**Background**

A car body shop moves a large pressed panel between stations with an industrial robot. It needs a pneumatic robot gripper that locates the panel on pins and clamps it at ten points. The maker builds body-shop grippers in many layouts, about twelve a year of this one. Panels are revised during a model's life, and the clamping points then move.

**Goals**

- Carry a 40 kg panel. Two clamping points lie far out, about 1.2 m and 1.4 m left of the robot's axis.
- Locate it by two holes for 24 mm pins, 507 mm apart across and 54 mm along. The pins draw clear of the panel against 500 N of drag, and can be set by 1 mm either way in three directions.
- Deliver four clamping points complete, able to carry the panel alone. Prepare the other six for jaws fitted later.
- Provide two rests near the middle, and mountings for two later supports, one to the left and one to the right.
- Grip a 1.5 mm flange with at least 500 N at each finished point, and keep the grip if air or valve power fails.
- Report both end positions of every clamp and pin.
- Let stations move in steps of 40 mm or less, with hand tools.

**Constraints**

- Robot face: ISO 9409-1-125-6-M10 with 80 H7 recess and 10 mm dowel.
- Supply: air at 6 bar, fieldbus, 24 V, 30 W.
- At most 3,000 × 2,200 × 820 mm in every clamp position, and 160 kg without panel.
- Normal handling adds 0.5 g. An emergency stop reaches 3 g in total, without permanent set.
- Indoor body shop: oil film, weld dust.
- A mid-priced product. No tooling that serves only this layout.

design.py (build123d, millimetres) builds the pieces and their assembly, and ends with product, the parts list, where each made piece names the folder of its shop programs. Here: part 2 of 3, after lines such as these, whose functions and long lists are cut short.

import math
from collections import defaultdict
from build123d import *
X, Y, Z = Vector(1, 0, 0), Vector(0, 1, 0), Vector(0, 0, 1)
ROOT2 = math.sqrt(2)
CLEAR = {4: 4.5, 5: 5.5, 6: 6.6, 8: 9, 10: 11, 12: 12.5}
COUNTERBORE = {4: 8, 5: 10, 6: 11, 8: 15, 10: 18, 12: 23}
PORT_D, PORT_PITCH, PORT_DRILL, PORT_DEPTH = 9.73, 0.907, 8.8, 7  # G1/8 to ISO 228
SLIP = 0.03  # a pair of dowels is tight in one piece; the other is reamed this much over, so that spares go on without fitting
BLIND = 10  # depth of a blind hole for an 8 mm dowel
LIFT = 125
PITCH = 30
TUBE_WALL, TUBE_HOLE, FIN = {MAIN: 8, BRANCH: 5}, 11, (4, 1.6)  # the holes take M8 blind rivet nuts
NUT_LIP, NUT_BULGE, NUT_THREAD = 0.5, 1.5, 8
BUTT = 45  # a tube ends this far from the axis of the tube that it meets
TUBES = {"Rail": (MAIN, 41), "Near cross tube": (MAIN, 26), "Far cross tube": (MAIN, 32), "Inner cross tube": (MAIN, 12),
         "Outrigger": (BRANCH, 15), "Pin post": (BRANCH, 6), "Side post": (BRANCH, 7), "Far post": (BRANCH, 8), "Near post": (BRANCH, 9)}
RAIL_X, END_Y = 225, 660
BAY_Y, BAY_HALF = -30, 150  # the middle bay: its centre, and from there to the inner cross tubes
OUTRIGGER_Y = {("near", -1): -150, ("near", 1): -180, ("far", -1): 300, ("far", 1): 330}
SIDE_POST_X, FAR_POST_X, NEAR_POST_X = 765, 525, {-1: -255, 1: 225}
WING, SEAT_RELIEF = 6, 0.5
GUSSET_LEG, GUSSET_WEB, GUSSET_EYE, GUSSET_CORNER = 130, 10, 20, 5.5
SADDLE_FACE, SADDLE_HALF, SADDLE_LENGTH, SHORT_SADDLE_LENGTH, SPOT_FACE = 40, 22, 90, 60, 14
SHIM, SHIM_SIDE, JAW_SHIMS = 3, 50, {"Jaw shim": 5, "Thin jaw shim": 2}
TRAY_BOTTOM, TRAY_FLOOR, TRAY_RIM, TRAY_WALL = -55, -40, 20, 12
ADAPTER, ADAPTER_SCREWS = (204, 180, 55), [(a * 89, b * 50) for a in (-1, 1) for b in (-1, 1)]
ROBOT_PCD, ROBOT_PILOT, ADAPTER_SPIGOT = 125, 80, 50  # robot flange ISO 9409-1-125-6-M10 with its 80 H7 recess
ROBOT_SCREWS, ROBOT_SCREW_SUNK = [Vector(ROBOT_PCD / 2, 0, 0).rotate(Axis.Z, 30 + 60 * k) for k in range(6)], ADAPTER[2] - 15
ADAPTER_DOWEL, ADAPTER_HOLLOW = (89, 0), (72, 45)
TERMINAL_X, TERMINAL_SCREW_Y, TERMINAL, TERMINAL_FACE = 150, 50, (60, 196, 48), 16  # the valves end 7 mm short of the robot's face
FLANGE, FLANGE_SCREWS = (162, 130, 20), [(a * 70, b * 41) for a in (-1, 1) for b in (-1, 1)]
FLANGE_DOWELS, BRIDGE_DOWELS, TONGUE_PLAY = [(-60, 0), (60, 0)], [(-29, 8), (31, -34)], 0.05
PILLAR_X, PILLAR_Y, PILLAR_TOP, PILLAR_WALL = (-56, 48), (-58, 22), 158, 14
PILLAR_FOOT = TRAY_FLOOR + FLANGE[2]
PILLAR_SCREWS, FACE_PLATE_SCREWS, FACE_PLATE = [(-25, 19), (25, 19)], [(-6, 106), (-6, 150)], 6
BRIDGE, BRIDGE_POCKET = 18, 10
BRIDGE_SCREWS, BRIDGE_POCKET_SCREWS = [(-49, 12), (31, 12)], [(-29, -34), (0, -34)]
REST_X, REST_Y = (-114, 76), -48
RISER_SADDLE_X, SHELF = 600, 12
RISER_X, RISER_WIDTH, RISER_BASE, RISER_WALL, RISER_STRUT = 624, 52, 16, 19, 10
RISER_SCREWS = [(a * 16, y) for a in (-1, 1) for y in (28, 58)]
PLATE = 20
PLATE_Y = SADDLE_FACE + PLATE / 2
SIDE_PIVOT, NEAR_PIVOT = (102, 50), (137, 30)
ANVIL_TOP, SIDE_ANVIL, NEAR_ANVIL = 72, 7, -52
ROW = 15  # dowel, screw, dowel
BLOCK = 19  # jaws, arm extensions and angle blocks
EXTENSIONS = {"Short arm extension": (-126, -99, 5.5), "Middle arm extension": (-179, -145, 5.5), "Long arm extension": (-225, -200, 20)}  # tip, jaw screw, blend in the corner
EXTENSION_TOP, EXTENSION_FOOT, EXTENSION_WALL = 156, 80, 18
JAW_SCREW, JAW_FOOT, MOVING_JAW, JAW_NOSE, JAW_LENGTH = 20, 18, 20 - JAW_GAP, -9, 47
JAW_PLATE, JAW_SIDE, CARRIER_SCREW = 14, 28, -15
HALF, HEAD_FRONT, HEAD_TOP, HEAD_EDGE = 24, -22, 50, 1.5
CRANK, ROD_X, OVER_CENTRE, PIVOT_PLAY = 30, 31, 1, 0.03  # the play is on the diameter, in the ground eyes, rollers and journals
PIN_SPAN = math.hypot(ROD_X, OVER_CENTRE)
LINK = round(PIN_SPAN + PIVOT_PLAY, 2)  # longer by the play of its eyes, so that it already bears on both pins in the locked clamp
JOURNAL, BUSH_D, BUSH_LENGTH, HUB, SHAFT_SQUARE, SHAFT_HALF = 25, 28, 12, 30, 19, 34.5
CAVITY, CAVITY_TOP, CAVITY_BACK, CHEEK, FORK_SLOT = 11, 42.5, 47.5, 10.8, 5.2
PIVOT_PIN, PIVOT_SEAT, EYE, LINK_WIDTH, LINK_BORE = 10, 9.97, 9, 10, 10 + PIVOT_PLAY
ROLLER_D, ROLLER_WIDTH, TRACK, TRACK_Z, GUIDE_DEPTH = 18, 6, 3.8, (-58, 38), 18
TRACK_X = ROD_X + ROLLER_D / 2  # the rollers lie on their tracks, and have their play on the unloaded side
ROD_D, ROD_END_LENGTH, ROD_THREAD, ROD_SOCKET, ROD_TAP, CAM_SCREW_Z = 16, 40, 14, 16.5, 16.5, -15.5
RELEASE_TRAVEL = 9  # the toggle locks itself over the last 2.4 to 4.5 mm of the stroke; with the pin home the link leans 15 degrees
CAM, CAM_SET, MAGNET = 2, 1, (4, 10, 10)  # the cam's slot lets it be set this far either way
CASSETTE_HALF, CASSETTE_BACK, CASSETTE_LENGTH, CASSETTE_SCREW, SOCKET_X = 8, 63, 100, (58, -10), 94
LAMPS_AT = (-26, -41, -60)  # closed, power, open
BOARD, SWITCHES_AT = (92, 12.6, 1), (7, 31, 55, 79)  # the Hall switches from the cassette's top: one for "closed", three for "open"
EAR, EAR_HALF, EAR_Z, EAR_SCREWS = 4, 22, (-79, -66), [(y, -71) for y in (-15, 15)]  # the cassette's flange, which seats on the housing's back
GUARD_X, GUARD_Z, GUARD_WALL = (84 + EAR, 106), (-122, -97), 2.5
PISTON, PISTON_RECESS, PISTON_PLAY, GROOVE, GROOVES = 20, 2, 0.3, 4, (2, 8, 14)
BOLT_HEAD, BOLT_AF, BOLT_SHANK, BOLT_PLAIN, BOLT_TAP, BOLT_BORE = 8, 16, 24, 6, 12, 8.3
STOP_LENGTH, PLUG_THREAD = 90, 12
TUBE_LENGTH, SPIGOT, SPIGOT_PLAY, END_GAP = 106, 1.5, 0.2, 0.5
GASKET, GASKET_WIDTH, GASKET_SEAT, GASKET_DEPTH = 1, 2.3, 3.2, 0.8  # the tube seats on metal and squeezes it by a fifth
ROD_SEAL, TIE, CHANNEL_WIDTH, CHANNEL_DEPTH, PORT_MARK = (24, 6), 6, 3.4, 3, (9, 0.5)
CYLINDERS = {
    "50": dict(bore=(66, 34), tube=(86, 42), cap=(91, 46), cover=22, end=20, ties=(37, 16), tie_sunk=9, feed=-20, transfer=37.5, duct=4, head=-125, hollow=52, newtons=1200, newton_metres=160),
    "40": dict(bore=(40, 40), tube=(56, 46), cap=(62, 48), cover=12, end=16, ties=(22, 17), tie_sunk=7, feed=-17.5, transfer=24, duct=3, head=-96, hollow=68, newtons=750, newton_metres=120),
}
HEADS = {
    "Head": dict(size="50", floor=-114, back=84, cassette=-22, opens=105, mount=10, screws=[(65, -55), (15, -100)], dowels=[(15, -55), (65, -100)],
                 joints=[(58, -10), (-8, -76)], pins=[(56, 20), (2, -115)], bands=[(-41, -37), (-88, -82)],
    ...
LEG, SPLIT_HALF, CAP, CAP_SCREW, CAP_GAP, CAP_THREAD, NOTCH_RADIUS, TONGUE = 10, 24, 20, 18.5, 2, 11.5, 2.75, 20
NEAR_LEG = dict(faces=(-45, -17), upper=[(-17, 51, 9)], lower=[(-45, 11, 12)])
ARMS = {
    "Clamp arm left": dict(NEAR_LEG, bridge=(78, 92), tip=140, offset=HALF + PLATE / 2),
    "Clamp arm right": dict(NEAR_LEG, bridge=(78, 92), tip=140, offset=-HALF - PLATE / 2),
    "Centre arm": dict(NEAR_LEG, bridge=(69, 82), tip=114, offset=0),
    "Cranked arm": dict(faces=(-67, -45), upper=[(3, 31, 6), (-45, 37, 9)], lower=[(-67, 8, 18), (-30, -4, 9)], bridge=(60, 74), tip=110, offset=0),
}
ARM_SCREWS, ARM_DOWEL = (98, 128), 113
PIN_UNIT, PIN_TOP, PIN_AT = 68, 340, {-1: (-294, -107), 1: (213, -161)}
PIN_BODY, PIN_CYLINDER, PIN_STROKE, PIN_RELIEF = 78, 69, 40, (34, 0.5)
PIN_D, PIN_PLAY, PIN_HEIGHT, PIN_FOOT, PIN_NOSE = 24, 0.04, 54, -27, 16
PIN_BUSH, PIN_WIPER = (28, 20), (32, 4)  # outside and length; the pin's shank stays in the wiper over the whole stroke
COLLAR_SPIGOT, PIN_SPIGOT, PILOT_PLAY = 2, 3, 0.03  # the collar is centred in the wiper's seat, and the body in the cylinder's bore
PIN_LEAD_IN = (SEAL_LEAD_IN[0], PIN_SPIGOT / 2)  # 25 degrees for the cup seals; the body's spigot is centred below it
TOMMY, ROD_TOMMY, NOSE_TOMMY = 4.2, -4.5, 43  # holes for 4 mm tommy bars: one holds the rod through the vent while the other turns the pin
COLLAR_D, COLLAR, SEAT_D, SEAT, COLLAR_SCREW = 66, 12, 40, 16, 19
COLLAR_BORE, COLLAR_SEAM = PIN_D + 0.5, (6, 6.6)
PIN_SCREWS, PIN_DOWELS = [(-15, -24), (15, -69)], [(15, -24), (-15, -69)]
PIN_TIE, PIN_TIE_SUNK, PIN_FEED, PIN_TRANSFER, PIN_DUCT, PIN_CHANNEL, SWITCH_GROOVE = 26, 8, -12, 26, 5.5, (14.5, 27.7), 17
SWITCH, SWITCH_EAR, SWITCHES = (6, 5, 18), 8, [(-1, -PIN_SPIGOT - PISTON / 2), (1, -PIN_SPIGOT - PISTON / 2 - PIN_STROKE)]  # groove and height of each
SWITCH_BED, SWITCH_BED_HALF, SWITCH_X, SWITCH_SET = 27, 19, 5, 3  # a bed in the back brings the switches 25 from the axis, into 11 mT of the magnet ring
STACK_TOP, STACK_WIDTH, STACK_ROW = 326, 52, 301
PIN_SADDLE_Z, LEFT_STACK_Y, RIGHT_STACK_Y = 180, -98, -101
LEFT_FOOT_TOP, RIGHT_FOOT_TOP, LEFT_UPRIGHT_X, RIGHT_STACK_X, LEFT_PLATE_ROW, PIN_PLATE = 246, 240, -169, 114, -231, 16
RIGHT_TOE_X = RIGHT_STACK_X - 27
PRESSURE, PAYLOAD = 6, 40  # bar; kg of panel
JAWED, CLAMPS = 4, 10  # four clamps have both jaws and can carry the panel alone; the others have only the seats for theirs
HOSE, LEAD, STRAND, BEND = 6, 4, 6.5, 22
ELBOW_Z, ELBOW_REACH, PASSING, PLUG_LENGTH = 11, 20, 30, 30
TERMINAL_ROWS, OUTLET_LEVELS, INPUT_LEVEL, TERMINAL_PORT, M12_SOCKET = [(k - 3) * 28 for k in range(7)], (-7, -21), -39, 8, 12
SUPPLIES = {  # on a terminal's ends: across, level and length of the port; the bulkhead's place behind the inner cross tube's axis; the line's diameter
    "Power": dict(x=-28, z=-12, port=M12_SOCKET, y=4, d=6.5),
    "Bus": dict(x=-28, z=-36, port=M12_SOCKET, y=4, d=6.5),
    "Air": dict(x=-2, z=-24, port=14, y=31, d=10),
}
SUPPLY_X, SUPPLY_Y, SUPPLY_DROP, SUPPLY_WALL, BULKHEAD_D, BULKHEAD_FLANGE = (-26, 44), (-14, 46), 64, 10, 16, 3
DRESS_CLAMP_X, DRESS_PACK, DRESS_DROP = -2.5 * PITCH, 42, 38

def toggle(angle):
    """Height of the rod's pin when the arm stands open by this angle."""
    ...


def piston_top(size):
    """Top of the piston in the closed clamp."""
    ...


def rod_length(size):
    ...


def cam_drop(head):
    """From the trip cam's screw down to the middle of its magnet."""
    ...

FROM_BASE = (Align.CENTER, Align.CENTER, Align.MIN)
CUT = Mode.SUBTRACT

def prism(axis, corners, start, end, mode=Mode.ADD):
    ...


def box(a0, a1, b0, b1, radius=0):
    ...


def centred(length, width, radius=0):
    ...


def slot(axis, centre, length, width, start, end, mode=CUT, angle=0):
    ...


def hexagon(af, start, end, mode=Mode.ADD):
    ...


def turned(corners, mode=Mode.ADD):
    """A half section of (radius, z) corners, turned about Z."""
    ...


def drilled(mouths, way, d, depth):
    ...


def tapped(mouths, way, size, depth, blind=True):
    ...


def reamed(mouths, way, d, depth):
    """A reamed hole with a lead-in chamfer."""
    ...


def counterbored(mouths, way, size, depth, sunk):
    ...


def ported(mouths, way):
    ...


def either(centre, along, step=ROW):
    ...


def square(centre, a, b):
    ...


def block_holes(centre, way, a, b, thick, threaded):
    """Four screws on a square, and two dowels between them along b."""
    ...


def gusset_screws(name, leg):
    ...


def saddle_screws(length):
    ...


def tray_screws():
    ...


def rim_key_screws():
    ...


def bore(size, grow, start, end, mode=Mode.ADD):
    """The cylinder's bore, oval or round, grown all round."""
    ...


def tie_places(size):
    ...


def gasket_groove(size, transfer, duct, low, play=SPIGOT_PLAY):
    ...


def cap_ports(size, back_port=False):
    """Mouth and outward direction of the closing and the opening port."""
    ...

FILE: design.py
def make_end_cap(size, back_port=False):
    """Has both air ports, and a plug that the opening stop lands on and is set through. Its underside is"""
    cylinder = CYLINDERS[size]
    thick = cylinder["end"]
    with BuildPart() as cap:
        prism("Z", centred(*cylinder["cap"], 3), -thick, 0)
        gasket_groove(size, cylinder["transfer"], cylinder["duct"], -GASKET_DEPTH)
        bore(size, -SPIGOT_PLAY, 0, SPIGOT)
        for mouth, out in cap_ports(size, back_port):
            ported([mouth], -out)
        drilled([(cylinder["feed"], 0, SPIGOT)], -Z, cylinder["duct"], thick)
        drilled([(cylinder["transfer"], 0, 0)], -Z, cylinder["duct"], thick / 2 if back_port else thick - PORT_DEPTH)
        tapped([(0, 0, -thick)], Z, 12, thick + SPIGOT, blind=False)
        counterbored([(x, y, -thick) for x, y in tie_places(size)], Z, TIE, thick, cylinder["tie_sunk"])
        if size == "40":
            drilled([cap_ports(size, True)[1][0]], -X, *PORT_MARK)  # the place of a back port, left shut
    return cap.part


def split(across, out):
    """A point beside the fork's split: across it, and out toward the cap."""
    return (across + out) / ROOT2, (across - out) / ROOT2


def cap_screws(y, out):
    return [(x, y, z) for x, z in (split(s * CAP_SCREW, out) for s in (-1, 1))]


TOWARD_CAP = (X - Z) / ROOT2
DIAGONAL = SHAFT_SQUARE / ROOT2


def make_arm(name):
    arm = ARMS[name]
    (front, back), (under, over), tip = arm["faces"], arm["bridge"], arm["tip"]
    left, right, inner = arm["offset"] - TONGUE / 2, arm["offset"] + TONGUE / 2, SHAFT_HALF - LEG
    with BuildPart() as fork:
        prism("Y", [split(-SPLIT_HALF, 0), split(-DIAGONAL, 0), (*split(0, -DIAGONAL), NOTCH_RADIUS), split(DIAGONAL, 0), split(SPLIT_HALF, 0), *arm["upper"],
                    (back, tip, 2), (front, tip, 2), *arm["lower"]], -50, 50)
        rising = [(SHAFT_HALF, under - 22, 9), (right, under - 8, 9)] if right > SHAFT_HALF else [(SHAFT_HALF, over, 2), (right, over, 5.5)]
        falling = [(left, under - 8, 9), (-SHAFT_HALF, under - 22, 9)] if left < -SHAFT_HALF else [(left, over, 5.5), (-SHAFT_HALF, over, 2)]
        prism("X", [(inner, -30), (SHAFT_HALF, -30), *rising, (right, tip), (left, tip), *falling, (-SHAFT_HALF, -30), (-inner, -30), (-inner, under, 5.5), (inner, under, 5.5)], -70, 20, Mode.INTERSECT)
        for side in (-1, 1):
            tapped(cap_screws(side * (SHAFT_HALF - LEG / 2), 0), -TOWARD_CAP, 6, CAP_THREAD)
        screws, dowel = (ARM_SCREWS, ARM_DOWEL) if arm["offset"] else ((tip - 22,), tip - 8)
        drilled([(back, arm["offset"], z) for z in screws], -X, CLEAR[8], back - front)
        reamed([(back, arm["offset"], dowel)], -X, 8, back - front)
    return fork.part


def make_arm_cap():
    """Closes on one side of the square and keeps a gap on the other, so that its screws squeeze the shaft."""
    with BuildPart() as cap:
        prism("Y", [(-SPLIT_HALF, 0), (-DIAGONAL, 0), (0, -DIAGONAL, NOTCH_RADIUS), (DIAGONAL - CAP_GAP, -CAP_GAP), (SPLIT_HALF, -CAP_GAP), (SPLIT_HALF, 5 - CAP), (13, 5 - CAP),
                    (8, -CAP, 2), (-8, -CAP, 2), (-13, 5 - CAP), (-SPLIT_HALF, 5 - CAP)], -LEG / 2, LEG / 2)
        drilled(either((0, 0, -CAP), X, CAP_SCREW), Z, CLEAR[6], CAP)
    return cap.part


def make_cassette(head):
    """Holds the sensor board behind the trip cam; Z counts from its top. The clear resin that pots the board and fills the lamp holes is left out"""
    half, low = CASSETTE_HALF - 0.2, 0.2 - CASSETTE_LENGTH
    middle, seat_x = -CASSETTE_LENGTH / 2, CAVITY_BACK + 2
    with BuildPart() as cassette:
        prism("Y", [(CAVITY_BACK, -0.2), (CASSETTE_BACK, -0.2, 2), (CASSETTE_BACK, low + 26, 4), (SOCKET_X + 9, low + 20, 4), (SOCKET_X + 9, low, 1), (CAVITY_BACK, low)], -half, half)
        prism("X", box(-half, half, low + 20, EAR_Z[1]), CAVITY_BACK, head["back"] + EAR)
        prism("X", box(-EAR_HALF, EAR_HALF, *EAR_Z, 2), head["back"], head["back"] + EAR)
        drilled([(head["back"], y, z) for y, z in EAR_SCREWS], X, CLEAR[4], EAR)
        prism("X", box(-BOARD[1] / 2 - 0.2, BOARD[1] / 2 + 0.2, middle - BOARD[0] / 2 - 0.2, middle + BOARD[0] / 2 + 0.2), CAVITY_BACK, seat_x, CUT)
        prism("X", box(-BOARD[1] / 2 + 0.5, BOARD[1] / 2 - 0.5, middle - BOARD[0] / 2 + 0.5, middle + BOARD[0] / 2 - 0.5), seat_x, seat_x + 4.5, CUT)
        drilled([(seat_x, 0, low + 13)], X, 7, SOCKET_X - seat_x)
        drilled([(SOCKET_X, 0, low)], Z, 12.2, 17)
        drilled([(CASSETTE_BACK, 0, z) for z in LAMPS_AT], -X, 3, CASSETTE_BACK - seat_x)
        drilled([(CASSETTE_SCREW[0], half, CASSETTE_SCREW[1])], -Y, CLEAR[4], 2 * half)
    return cassette.part


def make_sensor_guard():
    """A hood over the cassette's foot and socket."""
    (front, back), (bottom, top), wall = GUARD_X, GUARD_Z, GUARD_WALL
    with BuildPart() as guard:
        prism("Z", box(front, back, -HALF, HALF, 1), bottom, top)
        prism("Z", box(front, front + wall, -HALF, HALF, 1), top, top + 9)
        prism("Z", box(front + wall, back - 1.5, 1.5 - HALF, HALF - 1.5, 1), top - 0.5, top, CUT)
        prism("Z", box(front, back - wall, wall - HALF, HALF - wall), bottom, top - wall, CUT)
        prism("X", box(-CASSETTE_HALF, CASSETTE_HALF, bottom, top - 1.8), front, front + 8, CUT)  # room for the cassette
        drilled([(front, y, HEADS["Head"]["cassette"] + z) for y, z in EAR_SCREWS], X, CLEAR[4], wall)
    return guard.part


def make_sensor_board():
    """Hall switches, two PNP outputs and three lamps. It is"""
    with BuildPart() as board:
        prism("Z", centred(*BOARD[:2], 1), 0, BOARD[2])
    return board.part


# Pin units

SIDES = [(X, Y), (Y, -X), (-X, -Y), (-Y, X)]
PIN_TIES = [(a * PIN_TIE, b * PIN_TIE) for a in (-1, 1) for b in (-1, 1)]
COLLAR_SCREWS = [(a * COLLAR_SCREW, b * COLLAR_SCREW) for a in (-1, 1) for b in (-1, 1)]
PIN_POCKET, WIPER_SEAT, SPIGOT_FACE = PIN_STROKE - PIN_FOOT + 1, COLLAR_SPIGOT + PIN_WIPER[1], -PIN_BODY - PIN_SPIGOT
VENTS, VENT_Z = {-1: -X, 1: Y}, PIN_FOOT + ROD_TOMMY  # the one that each side's plate leaves open takes a breather


def make_pin_body():
    half = PIN_UNIT / 2
    with BuildPart() as body:
        prism("Z", centred(PIN_UNIT, PIN_UNIT, 2), -PIN_BODY, 0)
        gasket_groove("40", PIN_TRANSFER, PIN_DUCT, -PIN_BODY, PILOT_PLAY)
        bore("40", -PILOT_PLAY, SPIGOT_FACE, -PIN_BODY)
        drilled([(0, 0, 0)], -Z, ROD_D + 0.5, -SPIGOT_FACE)
        drilled([(0, 0, 0)], -Z, PIN_D + 1, PIN_POCKET)
        reamed([(0, 0, 0)], -Z, PIN_WIPER[0], WIPER_SEAT)
        reamed([(0, 0, -WIPER_SEAT)], -Z, *PIN_BUSH)
        drilled([(0, 0, SPIGOT_FACE)], Z, *PIN_RELIEF)  # lets the air over the piston
        slot("Z", (sum(PIN_CHANNEL) / 2, 0), PIN_CHANNEL[1] - PIN_CHANNEL[0], CHANNEL_WIDTH, SPIGOT_FACE, CHANNEL_DEPTH - PIN_BODY)
        reamed([(0, 0, SPIGOT_FACE + PIN_RELIEF[1])], Z, *ROD_SEAL)  # the air presses the seal on its shoulder
        tapped([(x, y, 0) for x, y in COLLAR_SCREWS], -Z, 5, 10)
        tapped([(x, y, -PIN_BODY) for x, y in PIN_TIES], Z, 5, 10.5)
        for out, along in SIDES:
            tapped([out * half + along * u + Z * z for u, z in PIN_SCREWS], -out, 8, 13)
            reamed([out * half + along * u + Z * z for u, z in PIN_DOWELS], -out, 8 + SLIP, BLIND)
        for out in VENTS.values():
            tapped([out * half + Z * VENT_Z], -out, 5, 6, blind=False)
            drilled([out * half + Z * VENT_Z], -out, TOMMY, half)
        slot("Y", (0, -PIN_BODY), 80, 10, -half, 1.5 - half, angle=90)
    return body.part


def make_pin_cylinder():
    """Its bore is polished to Ra 0.4, before hard anodising and after."""
    half, depth = PIN_UNIT / 2, PIN_SPIGOT + PISTON + PIN_STROKE
    with BuildPart() as cylinder:
        prism("Z", centred(PIN_UNIT, PIN_UNIT, 2), -PIN_CYLINDER, 0)
        bore("40", 0, -depth, 0, CUT)
        mouth = cylinder.faces().sort_by(Axis.Z)[-1]
        chamfer(mouth.inner_wires()[0].edges(), *PIN_LEAD_IN, reference=mouth)
        drilled([(PIN_TRANSFER, 0, 0)], -Z, PIN_DUCT, depth)  # air to the rod side
        tapped([(x, 0, -PIN_CYLINDER) for x in (PIN_FEED, PIN_TRANSFER)], Z, 5, PIN_CYLINDER - depth, blind=False)  # M5 ports
        counterbored([(x, y, -PIN_CYLINDER) for x, y in PIN_TIES], Z, 5, PIN_CYLINDER, PIN_TIE_SUNK)
        prism("Z", box(-SWITCH_BED_HALF, SWITCH_BED_HALF, SWITCH_BED, half), -PIN_CYLINDER, 0, CUT)
        for side in (-1, 1):
            prism("Z", box(side * SWITCH_GROOVE - 2, side * SWITCH_GROOVE + 2, -half, 5 - half), -PIN_CYLINDER, 0, CUT)
            prism("Z", box(side * SWITCH_X - 2, side * SWITCH_X + 2, SWITCH_BED - 4.2, SWITCH_BED), -PIN_CYLINDER, 0, CUT)
        tapped([(side * (SWITCH_X + SWITCH_EAR), SWITCH_BED, z) for side, z in SWITCHES], -Y, 4, 6.2)
    return cylinder.part


def collar_section():
    spigot, rim, seat_r = PIN_WIPER[0] / 2 - PILOT_PLAY, COLLAR_D / 2, SEAT_D / 2
    return [(COLLAR_BORE / 2, -COLLAR_SPIGOT), (spigot, -COLLAR_SPIGOT), (spigot, 0), (rim, 0), (rim, COLLAR - 1), (rim - 1, COLLAR),
            (seat_r, COLLAR), (seat_r, SEAT - 0.5), (seat_r - 0.5, SEAT), (COLLAR_BORE / 2, SEAT)]


def make_pin_collar():
    """The panel lies on its raised seat. It keeps the wiper in, and stands clear of the pin."""
    with BuildPart() as collar:
        turned(collar_section())
        turned(box(COLLAR_D / 2 - 0.5, COLLAR_D / 2, *COLLAR_SEAM), CUT)
        counterbored([(x, y, COLLAR) for x, y in COLLAR_SCREWS], -Z, 5, COLLAR, 4)
    return collar.part


def locating_pin_section(stock=0):
    r = (PIN_D - PIN_PLAY) / 2 + stock
    return [(0, PIN_FOOT), (r - 0.5, PIN_FOOT), (r, PIN_FOOT + 0.5), (r, PIN_HEIGHT - PIN_NOSE), (PIN_D / 2 - 3, PIN_HEIGHT, 7), (0, PIN_HEIGHT)]


def make_locating_pin():
    """Hard from foot to nose."""
    with BuildPart() as pin:
        turned(locating_pin_section())
        tapped([(0, 0, PIN_FOOT)], Z, 10, ROD_SOCKET)
        drilled([(0, PIN_D / 2, NOSE_TOMMY)], -Y, TOMMY, PIN_D / 2)
    return pin.part


def make_block_shim():
    with BuildPart() as shim:
        prism("Z", centred(SHIM_SIDE, SHIM_SIDE, 1), 0, SHIM)
        for k in (-1, 0, 1):
            slot("Z", (k * ROW, 10), 2 * (10 + ROW) + CLEAR[8], CLEAR[8], 0, SHIM, angle=90)
    return shim.part


FOOT_BACK = BAY_Y - SADDLE_FACE - SHIM


def make_left_pin_foot():
    half, under = STACK_WIDTH / 2, LEFT_FOOT_TOP - 22
    with BuildPart() as foot:
        prism("X", [(FOOT_BACK, 140), (FOOT_BACK, LEFT_FOOT_TOP), (LEFT_STACK_Y - half, LEFT_FOOT_TOP), (LEFT_STACK_Y - half, under), (FOOT_BACK - PLATE, under), (FOOT_BACK - PLATE, 140)], -half, half)
        block_holes((0, FOOT_BACK - PLATE, PIN_SADDLE_Z), Y, X, Z, PLATE, False)
        tapped(square((0, LEFT_STACK_Y, LEFT_FOOT_TOP), X, Y), -Z, 8, 15)
        reamed(either((0, LEFT_STACK_Y, LEFT_FOOT_TOP), Y), -Z, 8 + SLIP, 12)
    return foot.part


def make_right_pin_foot():
    """Reaches from the post's saddle in over the robot plate."""
    left, right, under = RIGHT_TOE_X, RIGHT_STACK_X + 43, RIGHT_FOOT_TOP - PLATE
    with BuildPart() as foot:
        prism("Y", [(left, RIGHT_FOOT_TOP), (left, 200, 4), (right, 190, 11), (RAIL_X - 30, 152, 4), (RAIL_X + 26, 152, 4), (RAIL_X + 26, 210, 4), (right, 210, 11), (right, RIGHT_FOOT_TOP)], FOOT_BACK - PLATE, FOOT_BACK)
        prism("Y", box(left, right, under, RIGHT_FOOT_TOP), RIGHT_STACK_Y - STACK_WIDTH / 2, FOOT_BACK)
        block_holes((RAIL_X, FOOT_BACK - PLATE, PIN_SADDLE_Z), Y, X, Z, PLATE, False)
        tapped(either((RIGHT_STACK_X - ROW, RIGHT_STACK_Y, RIGHT_FOOT_TOP), Y), -Z, 8, 15)
        reamed(either((RIGHT_STACK_X + ROW, RIGHT_STACK_Y, RIGHT_FOOT_TOP), Y), -Z, 8 + SLIP, 12)
    return foot.part


RIGHT_PLATE_X = PIN_AT[1][0] - PIN_UNIT / 2 - BLOCK
LEFT_PLATE_Y = PIN_AT[-1][1] + PIN_UNIT / 2


def angle_block(toe, heel, bottom):
    prism("Y", [(toe, bottom), (heel, bottom), (heel, STACK_TOP), (heel - BLOCK, STACK_TOP), (heel - BLOCK, bottom + BLOCK), (toe, bottom + BLOCK)], -STACK_WIDTH / 2, STACK_WIDTH / 2)


def make_left_pin_angle():
    bottom, heel = LEFT_FOOT_TOP + SHIM, LEFT_UPRIGHT_X + BLOCK
    with BuildPart() as angle:
        angle_block(-RAIL_X - STACK_WIDTH / 2, heel, bottom)
        block_holes((-RAIL_X, 0, bottom), Z, X, Y, BLOCK, False)
        block_holes((heel, 0, STACK_ROW), -X, Y, Z, BLOCK, False)
    return angle.part


def make_right_pin_angle():
    bottom, heel = RIGHT_FOOT_TOP + SHIM, RIGHT_PLATE_X - SHIM
    with BuildPart() as angle:
        angle_block(RIGHT_TOE_X, heel, bottom)
        drilled(either((RIGHT_STACK_X - ROW, 0, bottom), Y), Z, CLEAR[8], BLOCK)
        reamed(either((RIGHT_STACK_X + ROW, 0, bottom), Y), Z, 8, BLOCK)
        block_holes((heel, 0, STACK_ROW), -X, Y, Z, BLOCK, False)
    return angle.part


def make_pin_corner():
    side, inner = LEFT_UPRIGHT_X - SHIM, LEFT_PLATE_Y + PIN_PLATE
    with BuildPart() as corner:
        prism("Z", [(side, LEFT_STACK_Y - 25), (side, inner + PIN_PLATE), (LEFT_PLATE_ROW - 24, inner + PIN_PLATE), (LEFT_PLATE_ROW - 24, inner), (side - BLOCK, inner), (side - BLOCK, LEFT_STACK_Y - 25)], 2 * STACK_ROW - STACK_TOP, STACK_TOP)
        block_holes((side, LEFT_STACK_Y, STACK_ROW), -X, Y, Z, BLOCK, True)
        block_holes((LEFT_PLATE_ROW, inner + PIN_PLATE, STACK_ROW), -Y, X, Z, PIN_PLATE, False)
    return corner.part


def make_left_pin_plate():
    x, back = PIN_AT[-1][0], LEFT_PLATE_Y + PIN_PLATE
    with BuildPart() as plate:
        prism("Y", [(x - 30, 260, 2), (x + 38, 260, 2), (x + 38, 270, 5.5), (LEFT_PLATE_ROW + 27, 270, 2), (LEFT_PLATE_ROW + 27, STACK_TOP, 1), (x - 30, STACK_TOP, 1)], LEFT_PLATE_Y, back)
        block_holes((LEFT_PLATE_ROW, back, STACK_ROW), -Y, X, Z, PIN_PLATE, True)
        drilled([(x - u, back, PIN_TOP + z) for u, z in PIN_SCREWS], -Y, CLEAR[8], PIN_PLATE)
        reamed([(x - u, back, PIN_TOP + z) for u, z in PIN_DOWELS], -Y, 8, PIN_PLATE)
    return plate.part


def make_right_pin_plate():
    y = PIN_AT[1][1]
    with BuildPart() as plate:
        prism("X", box(y - 30, RIGHT_STACK_Y + STACK_WIDTH / 2, 260, STACK_TOP, 1), RIGHT_PLATE_X, RIGHT_PLATE_X + BLOCK)
        block_holes((RIGHT_PLATE_X, RIGHT_STACK_Y, STACK_ROW), X, Y, Z, BLOCK, True)
        drilled([(RIGHT_PLATE_X, y - u, PIN_TOP + z) for u, z in PIN_SCREWS], X, CLEAR[8], BLOCK)
        reamed([(RIGHT_PLATE_X, y - u, PIN_TOP + z) for u, z in PIN_DOWELS], X, 8, BLOCK)
    return plate.part


# Bought parts

SCREW_HEAD = {4: (7, 3), 5: (8.5, 4), 6: (10, 5), 8: (13, 6), 10: (16, 8)}  # head, key


def make_cap_screw(size, length):
    head, key = SCREW_HEAD[size]
    with BuildPart() as screw:
        turned([(0, -length), (size / 2, -length), (size / 2, 0), (head / 2, 0), (head / 2, size), (0, size)])
        hexagon(key, 0.45 * size, size, CUT)
    return screw.part


def make_set_screw(size, length):
    with BuildPart() as screw:
        turned(box(0, size / 2, -length, 0))
        hexagon(size / 2, -6, 0, CUT)
    return screw.part


def make_screw_plug():
    with BuildPart() as plug:
        turned([(0, -PLUG_THREAD), (6, -PLUG_THREAD), (6, 0), (8.5, 0), (8.5, 3), (0, 3)])
        hexagon(6, -4, 3, CUT)
    return plug.part


def make_rivet_nut(wall):
    """As set: its lip lies flush in the hole's chamfer, and its bulge behind the wall. It is"""
    r, behind = TUBE_HOLE / 2, -wall - NUT_BULGE
    with BuildPart() as nut:
        turned([(r - 1, 0), (r + NUT_LIP, 0), (r, -NUT_LIP), (r, -wall), (r + 1.2, -wall), (r + 1.2, behind), (r, behind), (r, behind - NUT_THREAD), (4, behind - NUT_THREAD), (4, behind), (r - 1, behind)])
    return nut.part


def make_dowel(d, length):
    with BuildPart() as dowel:
        c = d / 10
        turned([(0, 0), (d / 2 - c, 0), (d / 2, c), (d / 2, length - c), (d / 2 - c, length), (0, length)])
    return dowel.part


def make_ring(inner, outer, width):
    with BuildPart() as ring:
        turned(box(inner / 2, outer / 2, 0, width))
    return ring.part


def make_piston_ring(size, proud, width, groove):
    """A cup seal, wear band or magnet ring in a groove of the piston. Lips and splits are left out"""
    with BuildPart() as ring:
        bore(size, proud, -width / 2, width / 2)
        bore(size, -PISTON_PLAY - groove, -width / 2, width / 2, CUT)
    return ring.part


def make_block(length, width, height):
    with BuildPart() as block:
        Box(length, width, height, align=FROM_BASE)
    return block.part


def make_flow_control(thread, length):
    """Meter-out elbow with a push-in outlet toward +X; its thread points to -Z."""
    with BuildPart() as elbow:
        turned([(0, -length), (thread / 2, -length), (thread / 2, 0), (6, 0), (6, 17), (3.5, 17), (3.5, 24), (0, 24)])
        hexagon(12, 0, 4)
        slot("X", (0, ELBOW_Z), 10.5, 10.5, 0, ELBOW_REACH, Mode.ADD)
        drilled([(0, 0, -length)], Z, thread / 2, length + ELBOW_Z + 2)
        drilled([(ELBOW_REACH, 0, ELBOW_Z)], -X, HOSE, 12)
        drilled([(ELBOW_REACH, 0, ELBOW_Z)], -X, 4, ELBOW_REACH)
    return elbow.part


def make_breather():
    with BuildPart() as breather:
        turned([(0, -4), (2.5, -4), (2.5, 0), (3.5, 0), (3.5, 5), (0, 5)])
        hexagon(8, 0, 3)
        Hole(1.25)
    return breather.part


def make_cylinder_switch():
    """Its tongue lies in the cylinder's groove; the slotted ear toward +X is screwed down where it switches."""
    width, high, length = SWITCH
    with BuildPart() as switch:
        prism("Z", [(-1.9, -4), (1.9, -4), (1.9, 0), (SWITCH_EAR + 4, 0), (SWITCH_EAR + 4, 3), (width / 2, 3), (width / 2, high), (-width / 2, high), (-width / 2, 0), (-1.9, 0)], -length / 2, length / 2)
        slot("Y", (SWITCH_EAR, 0), CLEAR[4] + 2 * SWITCH_SET, CLEAR[4], 0, 3, angle=90)
    return switch.part


def make_hose_ring(inner, standoff, stud):
    """A split ring on an M8 stud that points to -Z; the hoses run along X."""
    with BuildPart() as ring:
        turned([(0, -stud), (4, -stud), (4, 0), (6.5, 0), (6.5, 3), (4, 3), (4, standoff - inner / 2), (0, standoff - inner / 2)])
        slot("X", (0, standoff), inner + 4, inner + 4, -5, 5, Mode.ADD)
        slot("X", (0, standoff), inner, inner, -5, 5)
    return ring.part


def make_socket():
    with BuildPart() as socket:
        turned([(0, -8), (6, -8), (6, 0), (7.5, 0), (7.5, 3), (6, 3), (6, 12), (0, 12)])
    return socket.part


def make_plug(tail=7):
    with BuildPart() as plug:
        turned([(6, 4), (7.3, 4), (7.3, 15), (6, 15), (6, 23), (tail / 2, PLUG_LENGTH), (0, PLUG_LENGTH), (0, M12_SOCKET), (6, M12_SOCKET)])
    return plug.part


def make_socket_cap():
    with BuildPart() as cap:
        turned([(6, 4), (7.3, 4), (7.3, 15), (0, 15), (0, M12_SOCKET), (6, M12_SOCKET)])
    return cap.part


def make_bulkhead(stub, length, passage=0):
    """Screws into the supply bracket toward -Z, and has a port at each end."""
    with BuildPart() as bulkhead:
        turned(box(0, stub / 2, -SUPPLY_WALL - length, BULKHEAD_FLANGE + length))
        turned(box(0, BULKHEAD_D / 2, -SUPPLY_WALL, 0))
        hexagon(18, 0, BULKHEAD_FLANGE)
        if passage:
            Hole(passage / 2)
    return bulkhead.part

def make_dress_pack_clamp():
    """Takes the pull of the dress pack's conduit, which runs along X. Its hinge and latch are left out"""
    with BuildPart() as clamp:
        prism("Z", centred(2 * PITCH + 20, 30, 4), -WING, 0)
        prism("Z", centred(30, 24), -DRESS_DROP, 0)
        slot("X", (0, -DRESS_DROP), 0, DRESS_PACK + 10, -15, 15, Mode.ADD)
        slot("X", (0, -DRESS_DROP), 0, DRESS_PACK, -15, 15)
        drilled(either((0, 0, 0), X, PITCH), -Z, CLEAR[8], WING)
    return clamp.part


def terminal_sockets():
    """Foot and direction of each M12 socket: an input pair in each row, and power and bus at both ends."""
    ends = [(Vector(line["x"], end * TERMINAL[1] / 2, line["z"]), Y * end) for end in (-1, 1) for line in (SUPPLIES["Power"], SUPPLIES["Bus"])]
    return [(Vector(TERMINAL_FACE, y, INPUT_LEVEL), X) for y in TERMINAL_ROWS] + ends


def make_valve_terminal():
    """Seven valves; outlets and inputs face +X. Air, power and fieldbus come in at +Y and go on at -Y."""
    (width, length, height), air = TERMINAL, SUPPLIES["Air"]
    with BuildPart() as terminal:
        prism("Z", box(TERMINAL_FACE - width, TERMINAL_FACE, -length / 2, length / 2, 3), -height, 0)
        for y in TERMINAL_ROWS:
            for z in OUTLET_LEVELS:
                slot("X", (y, z), 0, 10, TERMINAL_FACE, TERMINAL_FACE + TERMINAL_PORT, Mode.ADD)
        with Locations(*[Plane(foot, z_dir=way) for foot, way in terminal_sockets()]):
            Cylinder(6, M12_SOCKET, align=FROM_BASE)
        for start in (-length / 2 - air["port"], length / 2):
            slot("Y", (air["x"], air["z"]), 0, 16, start, start + air["port"], Mode.ADD)
        drilled([(0, s * TERMINAL_SCREW_Y, 0) for s in (-1, 1)], -Z, CLEAR[8], height)
        drilled([(0, s * TERMINAL_SCREW_Y, -8) for s in (-1, 1)], -Z, COUNTERBORE[8], height)
    return terminal.part


# Layout: where each copy goes, what it moves with, and the order of assembly.

places, bodies = defaultdict(list), {"frame": []}
joins, joints, loops, stops, followers, drives, tools, carries, cables, order, flows, loads = ([] for _ in range(12))
FRAME = Pos(0, 0, LIFT)


def point(frame, p):
    return [round(v, 3) for v in (frame * Pos(Vector(p))).position]


def heading(frame, way):
    return [round(v, 5) for v in ((frame * Pos(Vector(way))).position - frame.position).normalized()]


def axes(origin, x_dir, z_dir):
    return Location(Plane(origin, x_dir=x_dir, z_dir=z_dir))


def pointing(origin, z_dir):
    return Location(Plane(origin, z_dir=z_dir))


class Bench:
    """Puts copies one after the other, in the coordinates of one frame, onto one body."""

    def __init__(self, frame, steps, body="frame"):
        self.frame, self.steps, self.body = frame, steps, body

    def at(self, place=Location(), body=None):
        return Bench(self.frame * place, self.steps, body or self.body)

    def end(self, at, way):
        """A point and a direction in the frame's own coordinates."""
        place = FRAME.inverse() * self.frame
        return Vector(point(place, at)), Vector(heading(place, way))

    def aside(self, name):
        """A bench for a group that is built first and then brought as one."""
        self.steps.append({"group": name, "steps": []})
        return Bench(self.frame, self.steps[-1]["steps"], self.body)

    def add(self, piece, place=Location()):
        places[piece].append(self.frame * place)
        copy = f"{piece}-{len(places[piece])}"
        if self.body != "frame":
            bodies.setdefault(self.body, []).append(copy)
        return copy

    def step(self, copies, way=None, travel=60):
        self.steps.append({"put": copies, **({"from": heading(self.frame, way), "travel": travel} if way else {})})
        return copies

    def put(self, piece, place=Location(), way=None, travel=60):
        return self.step([self.add(piece, place)], way, travel)[0]

    def opened(self, piece, place):
        """A soft or split ring, stretched over its seat."""
        self.steps.append({"put": [self.add(piece, place)], "in_place": "opened"})

    def bring(self, group, way, travel=80):
        self.step(["@" + group], way, travel)

    def screws(self, piece, seats, way):
        return self.step([self.add(piece, pointing(s, -way)) for s in seats], -way, SCREWS[piece][1] + 4)

    def dowels(self, piece, middles, way, held_in, travel=45):
        """Dowels, each with its middle on the joint's face."""
        half = DOWELS[piece][1] / 2
        copies = self.step([self.add(piece, pointing(Vector(m) - way * half, way)) for m in middles], -way, travel)
        joins.extend([c, held_in, "press"] for c in copies)
        return copies

    def fit(self, piece, place, way, held_in, how, travel=30):
        copy = self.put(piece, place, way, travel)
        joins.append([copy, held_in, how])
        return copy


# Dowels go in first, to depth under a shouldered punch, with retaining compound in their tight holes; screws follow, with medium thread lock.
SCREWS = {  # size, length, finish
    "Tube screw": (8, 25, "zinc steel"), "Tray screw": (8, 30, "zinc steel"), "Terminal screw": (8, 20, "zinc steel"), "Robot screw": (10, 30, "blackened steel"),
    "Pocket screw": (8, 20, "blackened steel"), "Blanking screw": (8, 12, "zinc steel"), "Flange screw": (8, 30, "zinc steel"),
    "Adapter screw": (10, 35, "blackened steel"), "Face plate screw": (5, 12, "zinc steel"), "Sunk screw": (8, 16, "blackened steel"),
    "Short block screw": (8, 25, "blackened steel"), "Block screw": (8, 30, "blackened steel"), "Plate screw": (8, 35, "blackened steel"),
    "Pack screw": (8, 40, "blackened steel"), "Arm screw": (8, 45, "blackened steel"), "Clamp screw": (10, 30, "blackened steel"), "Small clamp screw": (6, 35, "blackened steel"),
    "Front screw": (6, 22, "blackened steel"), "Head screw": (6, 30, "blackened steel"), "Cassette screw": (4, 35, "blackened steel"), "Short screw": (4, 8, "blackened steel"),
    "Cassette flange screw": (4, 12, "blackened steel"),
    "Cam screw, thread lock": (4, 8, "stainless steel 316"),  # A4, which draws no flux from the magnet beside its head
    "Cap screw": (6, 25, "blackened steel"),
    "Tie rod 50": (TIE, 150, "blackened steel"), "Tie rod 40": (TIE, 140, "blackened steel"), "Collar screw": (5, 16, "zinc steel"), "Cylinder screw": (5, 70, "zinc steel"),
}
DOWELS = {"Dowel": (8, 16), "Long dowel": (8, 24), "Clamp dowel": (10, 20), "Small dowel": (6, 16), "Crank pin": (PIVOT_PIN, 20), "Roller pin": (PIVOT_PIN, 35)}


def tube_top(name):
    return BUTT + TUBES[name][1] * PITCH


tubes = []  # each tube's copy, the bench on which its nuts are set, its size and its count of holes


def put_tube(bench, name, place, way, travel=60):
    group = f"{name} {len(places[name]) + 1} with its nuts"
    own = bench.at(place).aside(group)
    tubes.append((own.put(name), own, *TUBES[name]))
    bench.bring(group, way, travel)


def rivet_nuts(bench, mouths, out):
    """Sets a nut in each of these holes, before the tube that has them goes into the frame."""
    for tube, own, af, count in tubes:
        spots = [own.frame.inverse() * bench.frame * pointing(m, out) for m in mouths]
        if all(abs(s.position.X) < count * PITCH / 2 and abs(math.hypot(s.position.Y, s.position.Z) - af / 2) < 0.01 for s in spots):
            nuts = own.step([own.add(f"Rivet nut {af}", s) for s in spots], Vector(heading(spots[0], Z)), 25)
            joins.extend([nut, tube, "stake"] for nut in nuts)


def tube_screws(bench, seats, way, piece="Tube screw", through=WING):
    rivet_nuts(bench, [Vector(s) + way * through for s in seats], -way)
    bench.screws(piece, seats, way)


def gusset(bench, name, corner, a, b, both=False):
    """Puts a gusset on the tube along a and screws it there; gives back the step that screws the tube along b."""
    there = bench.at(axes(corner, a, a.cross(b)))
    there.put(name, way=X + Y if both else Y, travel=25)

    def screw(leg="b"):
        for seats, way in gusset_screws(name, leg):
            tube_screws(there, seats, way)

    screw("a")
    return screw


def branch(bench, tube, name, corner, sides, b):
    """A tube along b, butted against the tube through the corner and held by a gusset toward each of the sides."""
    later = [gusset(bench, name, corner, a, b) for a in sides]
    put_tube(bench, tube, axes(Vector(corner) + b * (BUTT + tube_top(tube)) / 2, b, Z if abs(b.Z) < 1 else X), b, GUSSET_LEG)
    for screw in later:
        screw()


def saddle(bench, centre, out, along, piece="Saddle", length=SADDLE_LENGTH):
    there = bench.at(axes(centre, out, along))
    there.put(piece, way=X, travel=25)
    for seats, way in saddle_screws(length):
        tube_screws(there, seats, way)
    return there


def fixed_jaw(bench, piece, place, shim=False):
    there = bench.at(place)
    jaw = there.put(piece, way=Z, travel=20)
    there.dowels("Long dowel" if shim else "Dowel", [(JAW_SCREW + ROW, 0, 0)], -Z, jaw, 30)
    there.screws("Plate screw" if shim else "Block screw", [(JAW_SCREW, 0, JAW_FOOT)], -Z)
    return jaw


def build_frame(bench):
    bay = bench.at(Pos(0, BAY_Y, 0))
    plate = bay.put("Robot plate")
    for side in (-1, 1):
        put_tube(bench, "Rail", axes((side * RAIL_X, 0, 0), Y, Z), X * side)
        put_tube(bay, "Inner cross tube", Pos(0, side * BAY_HALF, 0), Y * side)
    for seats, way in tray_screws():
        tube_screws(bay, seats, way, "Tray screw", TRAY_WALL)
    for side in (-1, 1):
        for end in (-1, 1):
            gusset(bench, "Main gusset", (side * RAIL_X, BAY_Y + end * BAY_HALF, 0), Y * end, X * -side, both=True)()
    for end, tube in ((-1, "Near cross tube"), (1, "Far cross tube")):
        later = [gusset(bench, "Main gusset", (side * RAIL_X, end * END_Y, 0), Y * -end, X * -side) for side in (-1, 1)]
        put_tube(bench, tube, Pos(0, end * END_Y, 0), Y * end)
        for screw in later:
            screw()
    for (_, side), y in OUTRIGGER_Y.items():
        branch(bench, "Outrigger", "Branch gusset", (side * RAIL_X, y, 0), (Y, -Y), X * side)
        branch(bench, "Side post", "Post gusset", (side * SIDE_POST_X, y, 0), (X * -side,), Z)
    for side in (-1, 1):
        branch(bench, "Far post", "Branch gusset", (side * FAR_POST_X, END_Y, 0), (X * -side,), Z)
        branch(bench, "Near post", "Branch gusset", (NEAR_POST_X[side], -END_Y, 0), (X * side,), Z)
        branch(bench, "Pin post", "Branch gusset", (side * RAIL_X, BAY_Y, 0), (Y,), Z)
    bay.dowels("Dowel", [(*ADAPTER_DOWEL, TRAY_BOTTOM)], Z, plate)
    adapter, face = bay.at(Pos(0, 0, TRAY_BOTTOM)).aside("adapter"), -ADAPTER[2]
    holder = adapter.put("Robot adapter")
    adapter.fit("Centring ring", Pos(0, 0, face), -Z, holder, "glue", 15)
    adapter.dowels("Clamp dowel", [(ROBOT_PCD / 2, 0, face)], Z, holder, 25)
    adapter.screws("Robot screw", [p - Z * ROBOT_SCREW_SUNK for p in ROBOT_SCREWS], -Z)
    bay.bring("adapter", -Z, 60)
    bay.screws("Adapter screw", [(x, y, TRAY_FLOOR) for x, y in ADAPTER_SCREWS], -Z)
    for side in (-1, 1):
        there = bay.at(axes((side * TERMINAL_X, 0, TRAY_BOTTOM), X * side, Z))
        there.put("Valve terminal", way=-Z)
        there.screws("Terminal screw", [(0, s * TERMINAL_SCREW_Y, -8) for s in (-1, 1)], Z)


def build_centre(bench):
    bay = bench.at(Pos(0, BAY_Y, 0))
    pillar = bay.aside("pillar")
    pillar.put("Pillar flange")
    column = pillar.put("Pillar", way=-Y, travel=80)
    pillar.screws("Flange screw", [(x, PILLAR_Y[0], z) for x, z in PILLAR_SCREWS], Y)
    bay.dowels("Dowel", [(x, y, TRAY_FLOOR) for x, y in FLANGE_DOWELS], -Z, "Robot plate-1", 15)
    bay.bring("pillar", Z, 100)
    bay.screws("Flange screw", [(x, y, PILLAR_FOOT) for x, y in FLANGE_SCREWS], -Z)
    top = PILLAR_TOP + BRIDGE
    bay.dowels("Dowel", [(x, y, PILLAR_TOP) for x, y in BRIDGE_DOWELS], -Z, column, 15)
    bay.put("Bridge plate", way=Z)
    bay.screws("Block screw", [(x, y, top) for x, y in BRIDGE_SCREWS], -Z)
    bay.screws("Pocket screw", [(x, y, top - BRIDGE_POCKET) for x, y in BRIDGE_POCKET_SCREWS], -Z)
    bay.put("Face plate", way=-Y)
    bay.screws("Face plate screw", [(x, PILLAR_Y[0] - FACE_PLATE, z) for x, z in FACE_PLATE_SCREWS], Y)
    for x, inward in zip(REST_X, (X, -X)):
        fixed_jaw(bay, "Rest block", axes((x, REST_Y, top), inward, Z))


def build_rim_key(bench):
    there = bench.at(Pos(0, BAY_Y - BAY_HALF, 0))
    there.put("Rim key", way=Z, travel=30)
    tube_screws(there, *rim_key_screws())


def build_riser(bench, side):
    y = OUTRIGGER_Y["near", side]
    saddle(bench, (side * RISER_SADDLE_X, y, 0), Z, X, "Short saddle", SHORT_SADDLE_LENGTH)
    shelf = bench.at(Pos(side * RISER_SADDLE_X, y, SADDLE_FACE))
    shelf.put("Riser shelf left" if side < 0 else "Riser shelf right", way=Z)
    shelf.screws("Sunk screw", either(Z * (SHELF - 8.5), X), -Z)
    riser = bench.at(Pos(side * RISER_X, y, SADDLE_FACE + SHELF))
    group = "left riser" if side < 0 else "right riser"
    welded = riser.aside(group)
    base, upright, strut = welded.put("Riser base"), welded.put("Riser", way=Z), welded.put("Riser strut", way=Y + Z)
    joins.extend([*pair, "weld"] for pair in ((upright, base), (strut, base), (strut, upright)))
    riser.bring(group, Z, 60)
    riser.screws("Short block screw", [(x, v, RISER_BASE) for x, v in RISER_SCREWS], -Z)


def build_piston(bench, name, size, middle_ring):
    """Piston with its rings, below z = 0."""
    group = bench.aside(name + " piston")
    piston = group.put(f"Piston {size}")
    for ring, groove in zip((middle_ring, f"Cup seal {size}", f"Cup seal {size}"), (GROOVES[1], GROOVES[0], GROOVES[2])):
        group.opened(ring, Pos(0, 0, -groove - GROOVE / 2))
    bench.bring(name + " piston", -Z, 20)
    bench.put("Piston bolt", Pos(0, 0, BOLT_HEAD - PISTON), -Z, BOLT_SHANK + 10)
    return piston


actuators = {}  # name: where its hoses and leads end, and its travel


def elbow(bench, piece, mouth, out, outlet):
    """Screws a flow control into a port; gives back where its hose leaves."""
    bench.put(piece, axes(mouth, outlet, out), out, 12)
    return bench.end(mouth + out * ELBOW_Z + outlet * ELBOW_REACH, outlet)


def build_clamp(bench, name, head_name, arm_name, outlets, opened=0, mounted=Location(), guarded=False):
    """A toggle clamp, built aside as the group of that name. outlets: the ways its two elbows face; opened: the arm's angle as it stands;
    mounted: the arm's place on the square; guarded: it has a guard over its socket, and one port in the back."""
    head = HEADS[head_name]
    size = head["size"]
    cylinder, clamp = CYLINDERS[size], bench.aside(name)
    arm_body, rod_body, link_body = f"{name} arm", f"{name} rod", f"{name} link"
    pin_z, drop = toggle(opened), toggle(opened) - toggle(0)
    crank_pin = Vector(0, 0, CRANK).rotate(Axis.Y, opened)

    halves = {}
    for side, word in ((-1, "base"), (1, "lid")):
        half = clamp.aside(f"{name} {word}")
        halves[side] = half.put(f"{head_name} {word}")
        half.fit("Shaft bush", pointing(Y * side * CAVITY, Y * side), Y * -side, halves[side], "press")
        half.fit("Roller track", axes((TRACK_X, side * (CAVITY + GUIDE_DEPTH) / 2, sum(TRACK_Z) / 2), Z, X), Y * -side, halves[side], "glue")
        if side < 0:
            half.dowels("Small dowel", [(x, 0, z) for x, z in head["pins"]], -Y, halves[side], 20)

    linkage = clamp.aside(f"{name} toggle")
    crank, fork = linkage.at(Rot(0, opened, 0), arm_body), linkage.at(Pos(ROD_X, 0, pin_z), rod_body)
    shaft = crank.put("Crank shaft")
    lean = math.degrees(math.atan2(crank_pin.Z - pin_z, ROD_X - crank_pin.X))
    link = linkage.at(Pos(ROD_X, 0, pin_z) * Rot(0, lean, 0), link_body)
    strut = link.put("Toggle link", Pos((LINK - PIN_SPAN) / 2, 0, 0), X, 30)
    crank.dowels("Crank pin", [(0, 0, CRANK)], -Y, shaft, 25)
    rod_end = fork.put("Rod end", way=-Z, travel=25)
    fork.dowels("Roller pin", [(0, 0, 0)], -Y, rod_end, 35)
    for side in (-1, 1):
        fork.put("Roller", pointing(Y * side * CAVITY, Y * side), Y * side, 10)
    cam = fork.put(f"Trip cam {size}", axes((EYE, 0, CAM_SCREW_Z), -Z, X), X, 10)
    fork.screws("Cam screw, thread lock", [(EYE + CAM, 0, CAM_SCREW_Z)], -X)
    fork.fit("Cam magnet", axes((EYE + CAM, 0, CAM_SCREW_Z - cam_drop(head)), -Z, X), X, cam, "glue", 10)

    sensor = clamp.at(Pos(0, 0, head["cassette"])).aside(f"{name} sensor")
    cassette = sensor.put("Sensor cassette" if size == "50" else "Small sensor cassette")
    sensor.fit("Sensor board", axes((CAVITY_BACK + 2 - BOARD[2], 0, -CASSETTE_LENGTH / 2), -Z, X), -X, cassette, "glue", 10)
    socket_at = Vector(SOCKET_X, 0, 0.2 - CASSETTE_LENGTH)
    sensor.fit("Sensor socket", pointing(socket_at, -Z), -Z, cassette, "glue", 15)
    sensor.put("Sensor plug", pointing(socket_at, -Z), -Z, 15)
    wire_z = socket_at.Z + 13
    cables.append({"d": 2, "finish": "grey plastic", "through": [["frame", point(sensor.frame, p), heading(sensor.frame, w)] for p, w in (
        ((CAVITY_BACK + 2, 0, wire_z), X), ((SOCKET_X - 8, 0, wire_z), X), ((SOCKET_X, 0, socket_at.Z + 8), X - Z * 2))]})

    clamp.step([f"@{name} base"])
    clamp.bring(f"{name} toggle", Y, 45)
    fallen = RELEASE_TRAVEL if opened else 0
    release = clamp.at(body=f"{name} release").put("Release pin", Pos(ROD_X, 0, -fallen), Y, 15)
    clamp.bring(f"{name} lid", Y, 45)
    clamp.screws("Head screw", [(x, HALF - 7, z) for x, z in head["joints"]], -Y)
    clamp.bring(f"{name} sensor", X, 50)
    clamp.screws("Cassette screw", [(CASSETTE_SCREW[0], HALF - 6, head["cassette"] + CASSETTE_SCREW[1])], -Y)

    barrel = clamp.at(Pos(ROD_X, 0, 0))
    tube_z = cylinder["head"] - cylinder["cover"]
    cap_z = tube_z - TUBE_LENGTH
    under = cap_z - cylinder["end"]
    barrel.at(body=rod_body).put(f"Piston rod {size}", Pos(0, 0, pin_z - ROD_END_LENGTH), -Z, rod_length(size) + 20)
    cover = barrel.at(Pos(0, 0, cylinder["head"])).aside(f"{name} cover")
    rod_cover = cover.put(f"Rod cover {size}")
    cover.fit("Rod seal", Pos(0, 0, -ROD_SEAL[1]), Z, rod_cover, "press", 10)
    barrel.bring(f"{name} cover", -Z, 130)
    piston = build_piston(barrel.at(Pos(0, 0, piston_top(size) + drop), rod_body), name, size, f"Wear band {size}")
    full = toggle(head["opens"]) - toggle(0)
    stop = barrel.at(body=rod_body).put("Opening stop, thread lock", pointing((0, 0, under + PLUG_THREAD - full + drop), -Z), -Z, STOP_LENGTH + 5)
    barrel.put(f"Tube gasket {size}", Pos(0, 0, tube_z + (GASKET + GASKET_DEPTH) / 2), -Z, 130)
    tube = barrel.put(f"Cylinder tube {size}", Pos(0, 0, tube_z), -Z, 130)
    barrel.put(f"Tube gasket {size}", Pos(0, 0, cap_z + (GASKET - GASKET_DEPTH) / 2), -Z, 20)
    barrel.put("Back port end cap" if guarded else f"End cap {size}", Pos(0, 0, cap_z), -Z, 20)
    barrel.screws(f"Tie rod {size}", [(x, y, under + cylinder["tie_sunk"]) for x, y in tie_places(size)], Z)
    plug = barrel.put("Screw plug", pointing((0, 0, under), -Z), -Z, PLUG_THREAD + 4)
    hoses = [elbow(barrel, "Flow control", mouth + Z * cap_z, out, outlet) for (mouth, out), outlet in zip(cap_ports(size, guarded), outlets)]
    chambers = [(cylinder["feed"], 0, cap_z + SPIGOT + 1), (cylinder["bore"][0] / 2 - 3, 0, tube_z - 1)]
    flows.extend({"of": "air", "bar": PRESSURE, "in": point(FRAME, end - way * 2), "out": point(barrel.frame, room), "bore": 2.5} for (end, way), room in zip(hoses, chambers))
    if guarded:
        clamp.put("Sensor guard", way=X, travel=30)
    clamp.screws("Cassette flange screw", [(head["back"] + EAR + (GUARD_WALL if guarded else 0), y, head["cassette"] + z) for y, z in EAR_SCREWS], -X)

    arm = clamp.at(Rot(0, opened, 0) * mounted, arm_body)
    lever = arm.put(arm_name, way=-TOWARD_CAP, travel=80)
    for side in (-1, 1):
        y = side * (SHAFT_HALF - LEG / 2)
        arm.put("Arm cap", axes((0, y, 0), (X + Z) / ROOT2, -TOWARD_CAP), TOWARD_CAP, 20)
        arm.screws("Cap screw", cap_screws(y, CAP - 5), -TOWARD_CAP)

    frame = clamp.frame
    across, upward = heading(frame, Y), heading(frame, Z)
    joints.extend([
        {"name": f"{name} piston", "type": "slide", "on": "frame", "moves": rod_body, "at": point(frame, (ROD_X, 0, pin_z)), "axis": upward, "range": [round(full - drop, 3), round(-drop, 3)]},
        {"name": name, "type": "hinge", "on": "frame", "moves": arm_body, "at": point(frame, (0, 0, 0)), "axis": across, "range": [-opened - 0.1, head["opens"] - opened + 0.1]},
        {"name": f"{name} toggle", "type": "hinge", "on": rod_body, "moves": link_body, "at": point(frame, (ROD_X, 0, pin_z)), "axis": across},
        {"name": f"{name} release", "type": "slide", "on": "frame", "moves": f"{name} release", "at": point(frame, (ROD_X, 0, HEAD_TOP)), "axis": upward, "range": [fallen - RELEASE_TRAVEL, fallen]}])
    followers.append({"joint": f"{name} release", "between": [release, strut], "toward": -1})
    loops.append({"between": [link_body, arm_body], "at": point(frame, crank_pin), "axis": across})
    stops.extend([{"joint": f"{name} piston", "at": round(-drop, 3), "between": [rod_end, release]},
                  {"joint": f"{name} piston", "at": round(full - drop, 3), "between": [stop, plug]}])
    drives.append({"joint": f"{name} piston", "by": [tube, piston], "rated": cylinder["newtons"], "peak": cylinder["newtons"], "speed": round(-full), "brake": False})
    loads.append({"joint": name, "newton_metres": cylinder["newton_metres"]})
    actuators[name] = dict(ends=[*hoses, sensor.end(socket_at - Z * PLUG_LENGTH, -Z)], travel=(round(full - drop, 3), round(-drop, 3)))
    return arm, lever


def build_station(bench, name, post, xy, out, side, beyond, plate, extension, passing, guarded=False):
    """One post with its saddle, plate and clamp. out: from the post toward the clamp; side: where the plate lies; beyond: 1 if the clamp is past the plate;
    passing: the side on which the opening hose passes the closing port."""
    station = bench.at(axes((*xy, tube_top(post)), out, Z))
    saddle(station, Z * -SADDLE_LENGTH / 2, Y * side, Z)
    pivot = NEAR_PIVOT if plate == "Near clamp plate" else SIDE_PIVOT
    toward = Y * side * beyond
    built = station.at(Pos(0, side * PLATE_Y, 0)).aside(name + " station")
    holder = built.put(plate)
    head = built.at(Pos(pivot[0], toward.Y * (PLATE / 2 + HALF), pivot[1]))
    outlets = (-X, Y * passing if guarded else (-X).rotate(Axis.Z, -PASSING * passing))
    arm, lever = build_clamp(head, name, "Head", "Clamp arm left" if toward.Y < 0 else "Clamp arm right", outlets, guarded=guarded)

    arm = arm.at(Pos(toward * -(PLATE / 2 + HALF)))
    front, back = NEAR_LEG["faces"]
    finger = arm.put(extension, way=-X, travel=20)
    arm.dowels("Long dowel", [(front, 0, ARM_DOWEL)], -X, lever, 45)
    arm.screws("Arm screw", [(back, 0, z) for z in ARM_SCREWS], -X)
    row = Vector(EXTENSIONS[extension][1], 0, EXTENSION_TOP - EXTENSION_WALL)
    tip = (finger, row)

    def moving_jaw(under, thick, holder, shim, screw, dowel):
        top = under - Z * JAW_SHIMS[shim]
        arm.put(shim, Pos(top), -Z, 20)
        jaw = arm.put("Moving jaw", Pos(top), -Z, 20)
        arm.dowels(dowel, either(under - Z, X), -Z, holder, 35)
        arm.screws(screw, [under + Z * thick], -Z)
        return jaw, top + X * JAW_NOSE - Z * MOVING_JAW

    flat = Location() if side > 0 else Rot(180, 0, 0)
    anvil = None
    if plate == "Near clamp plate":
        tip = moving_jaw(row, EXTENSION_WALL, finger, "Jaw shim", "Plate screw", "Long dowel")
        built.put("Jaw shim", Pos(NEAR_ANVIL, 0, ANVIL_TOP), Z, 20)
        anvil = fixed_jaw(built, "Fixed jaw", Pos(NEAR_ANVIL - JAW_SCREW, 0, ANVIL_TOP + JAW_SHIMS["Jaw shim"]), shim=True)
    elif name.startswith("far side"):
        carrier = arm.put("Jaw carrier", Pos(-pivot[0], 0, row.Z - JAW_PLATE / 2) * flat, -Z, 20)
        arm.dowels("Dowel", either(row, X), -Z, finger, 35)
        arm.screws("Block screw", [row + Z * EXTENSION_WALL], -Z)
        tip = moving_jaw(Vector(CARRIER_SCREW - pivot[0], side * JAW_SIDE, row.Z - JAW_PLATE), JAW_PLATE, carrier, "Thin jaw shim", "Short block screw", "Dowel")
        shelf = built.put("Jaw plate", Pos(0, 0, ANVIL_TOP + JAW_PLATE / 2) * flat, Z, 20)
        built.dowels("Dowel", either((SIDE_ANVIL, 0, ANVIL_TOP), X), -Z, shelf, 30)
        built.screws("Short block screw", [(SIDE_ANVIL, 0, ANVIL_TOP + JAW_PLATE)], -Z)
        anvil = fixed_jaw(built, "Fixed jaw", Pos(CARRIER_SCREW + JAW_NOSE, side * JAW_SIDE, ANVIL_TOP + JAW_PLATE))
    if anvil:
        carries.append(anvil)
    tools.append({"on": tip[0], "at": point(arm.frame, tip[1]), "payload_kg": PAYLOAD / (JAWED if anvil else CLAMPS)})

    head.bring(name, toward, 60)
    side_mount(head, HEADS["Head"], toward, holder, "Clamp screw", "Clamp dowel")
    station.bring(name + " station", Z, 200)
    on_saddle(station, Vector(0, side * SADDLE_FACE, -SADDLE_LENGTH / 2), Y * -side, holder)
    return station, holder


def on_saddle(bench, face, way, holder):
    bench.dowels("Long dowel", either(face, Z), way, holder, 35)
    bench.screws("Plate screw", square(face - way * PLATE, X, Z), way)


def side_mount(head, sizes, toward, holder, screw, dowel, thick=PLATE):
    head.dowels(dowel, [Vector(x, 0, z) - toward * HALF for x, z in sizes["dowels"]], toward, holder, 35)
    head.screws(screw, [Vector(x, 0, z) - toward * (HALF + thick) for x, z in sizes["screws"]], toward)
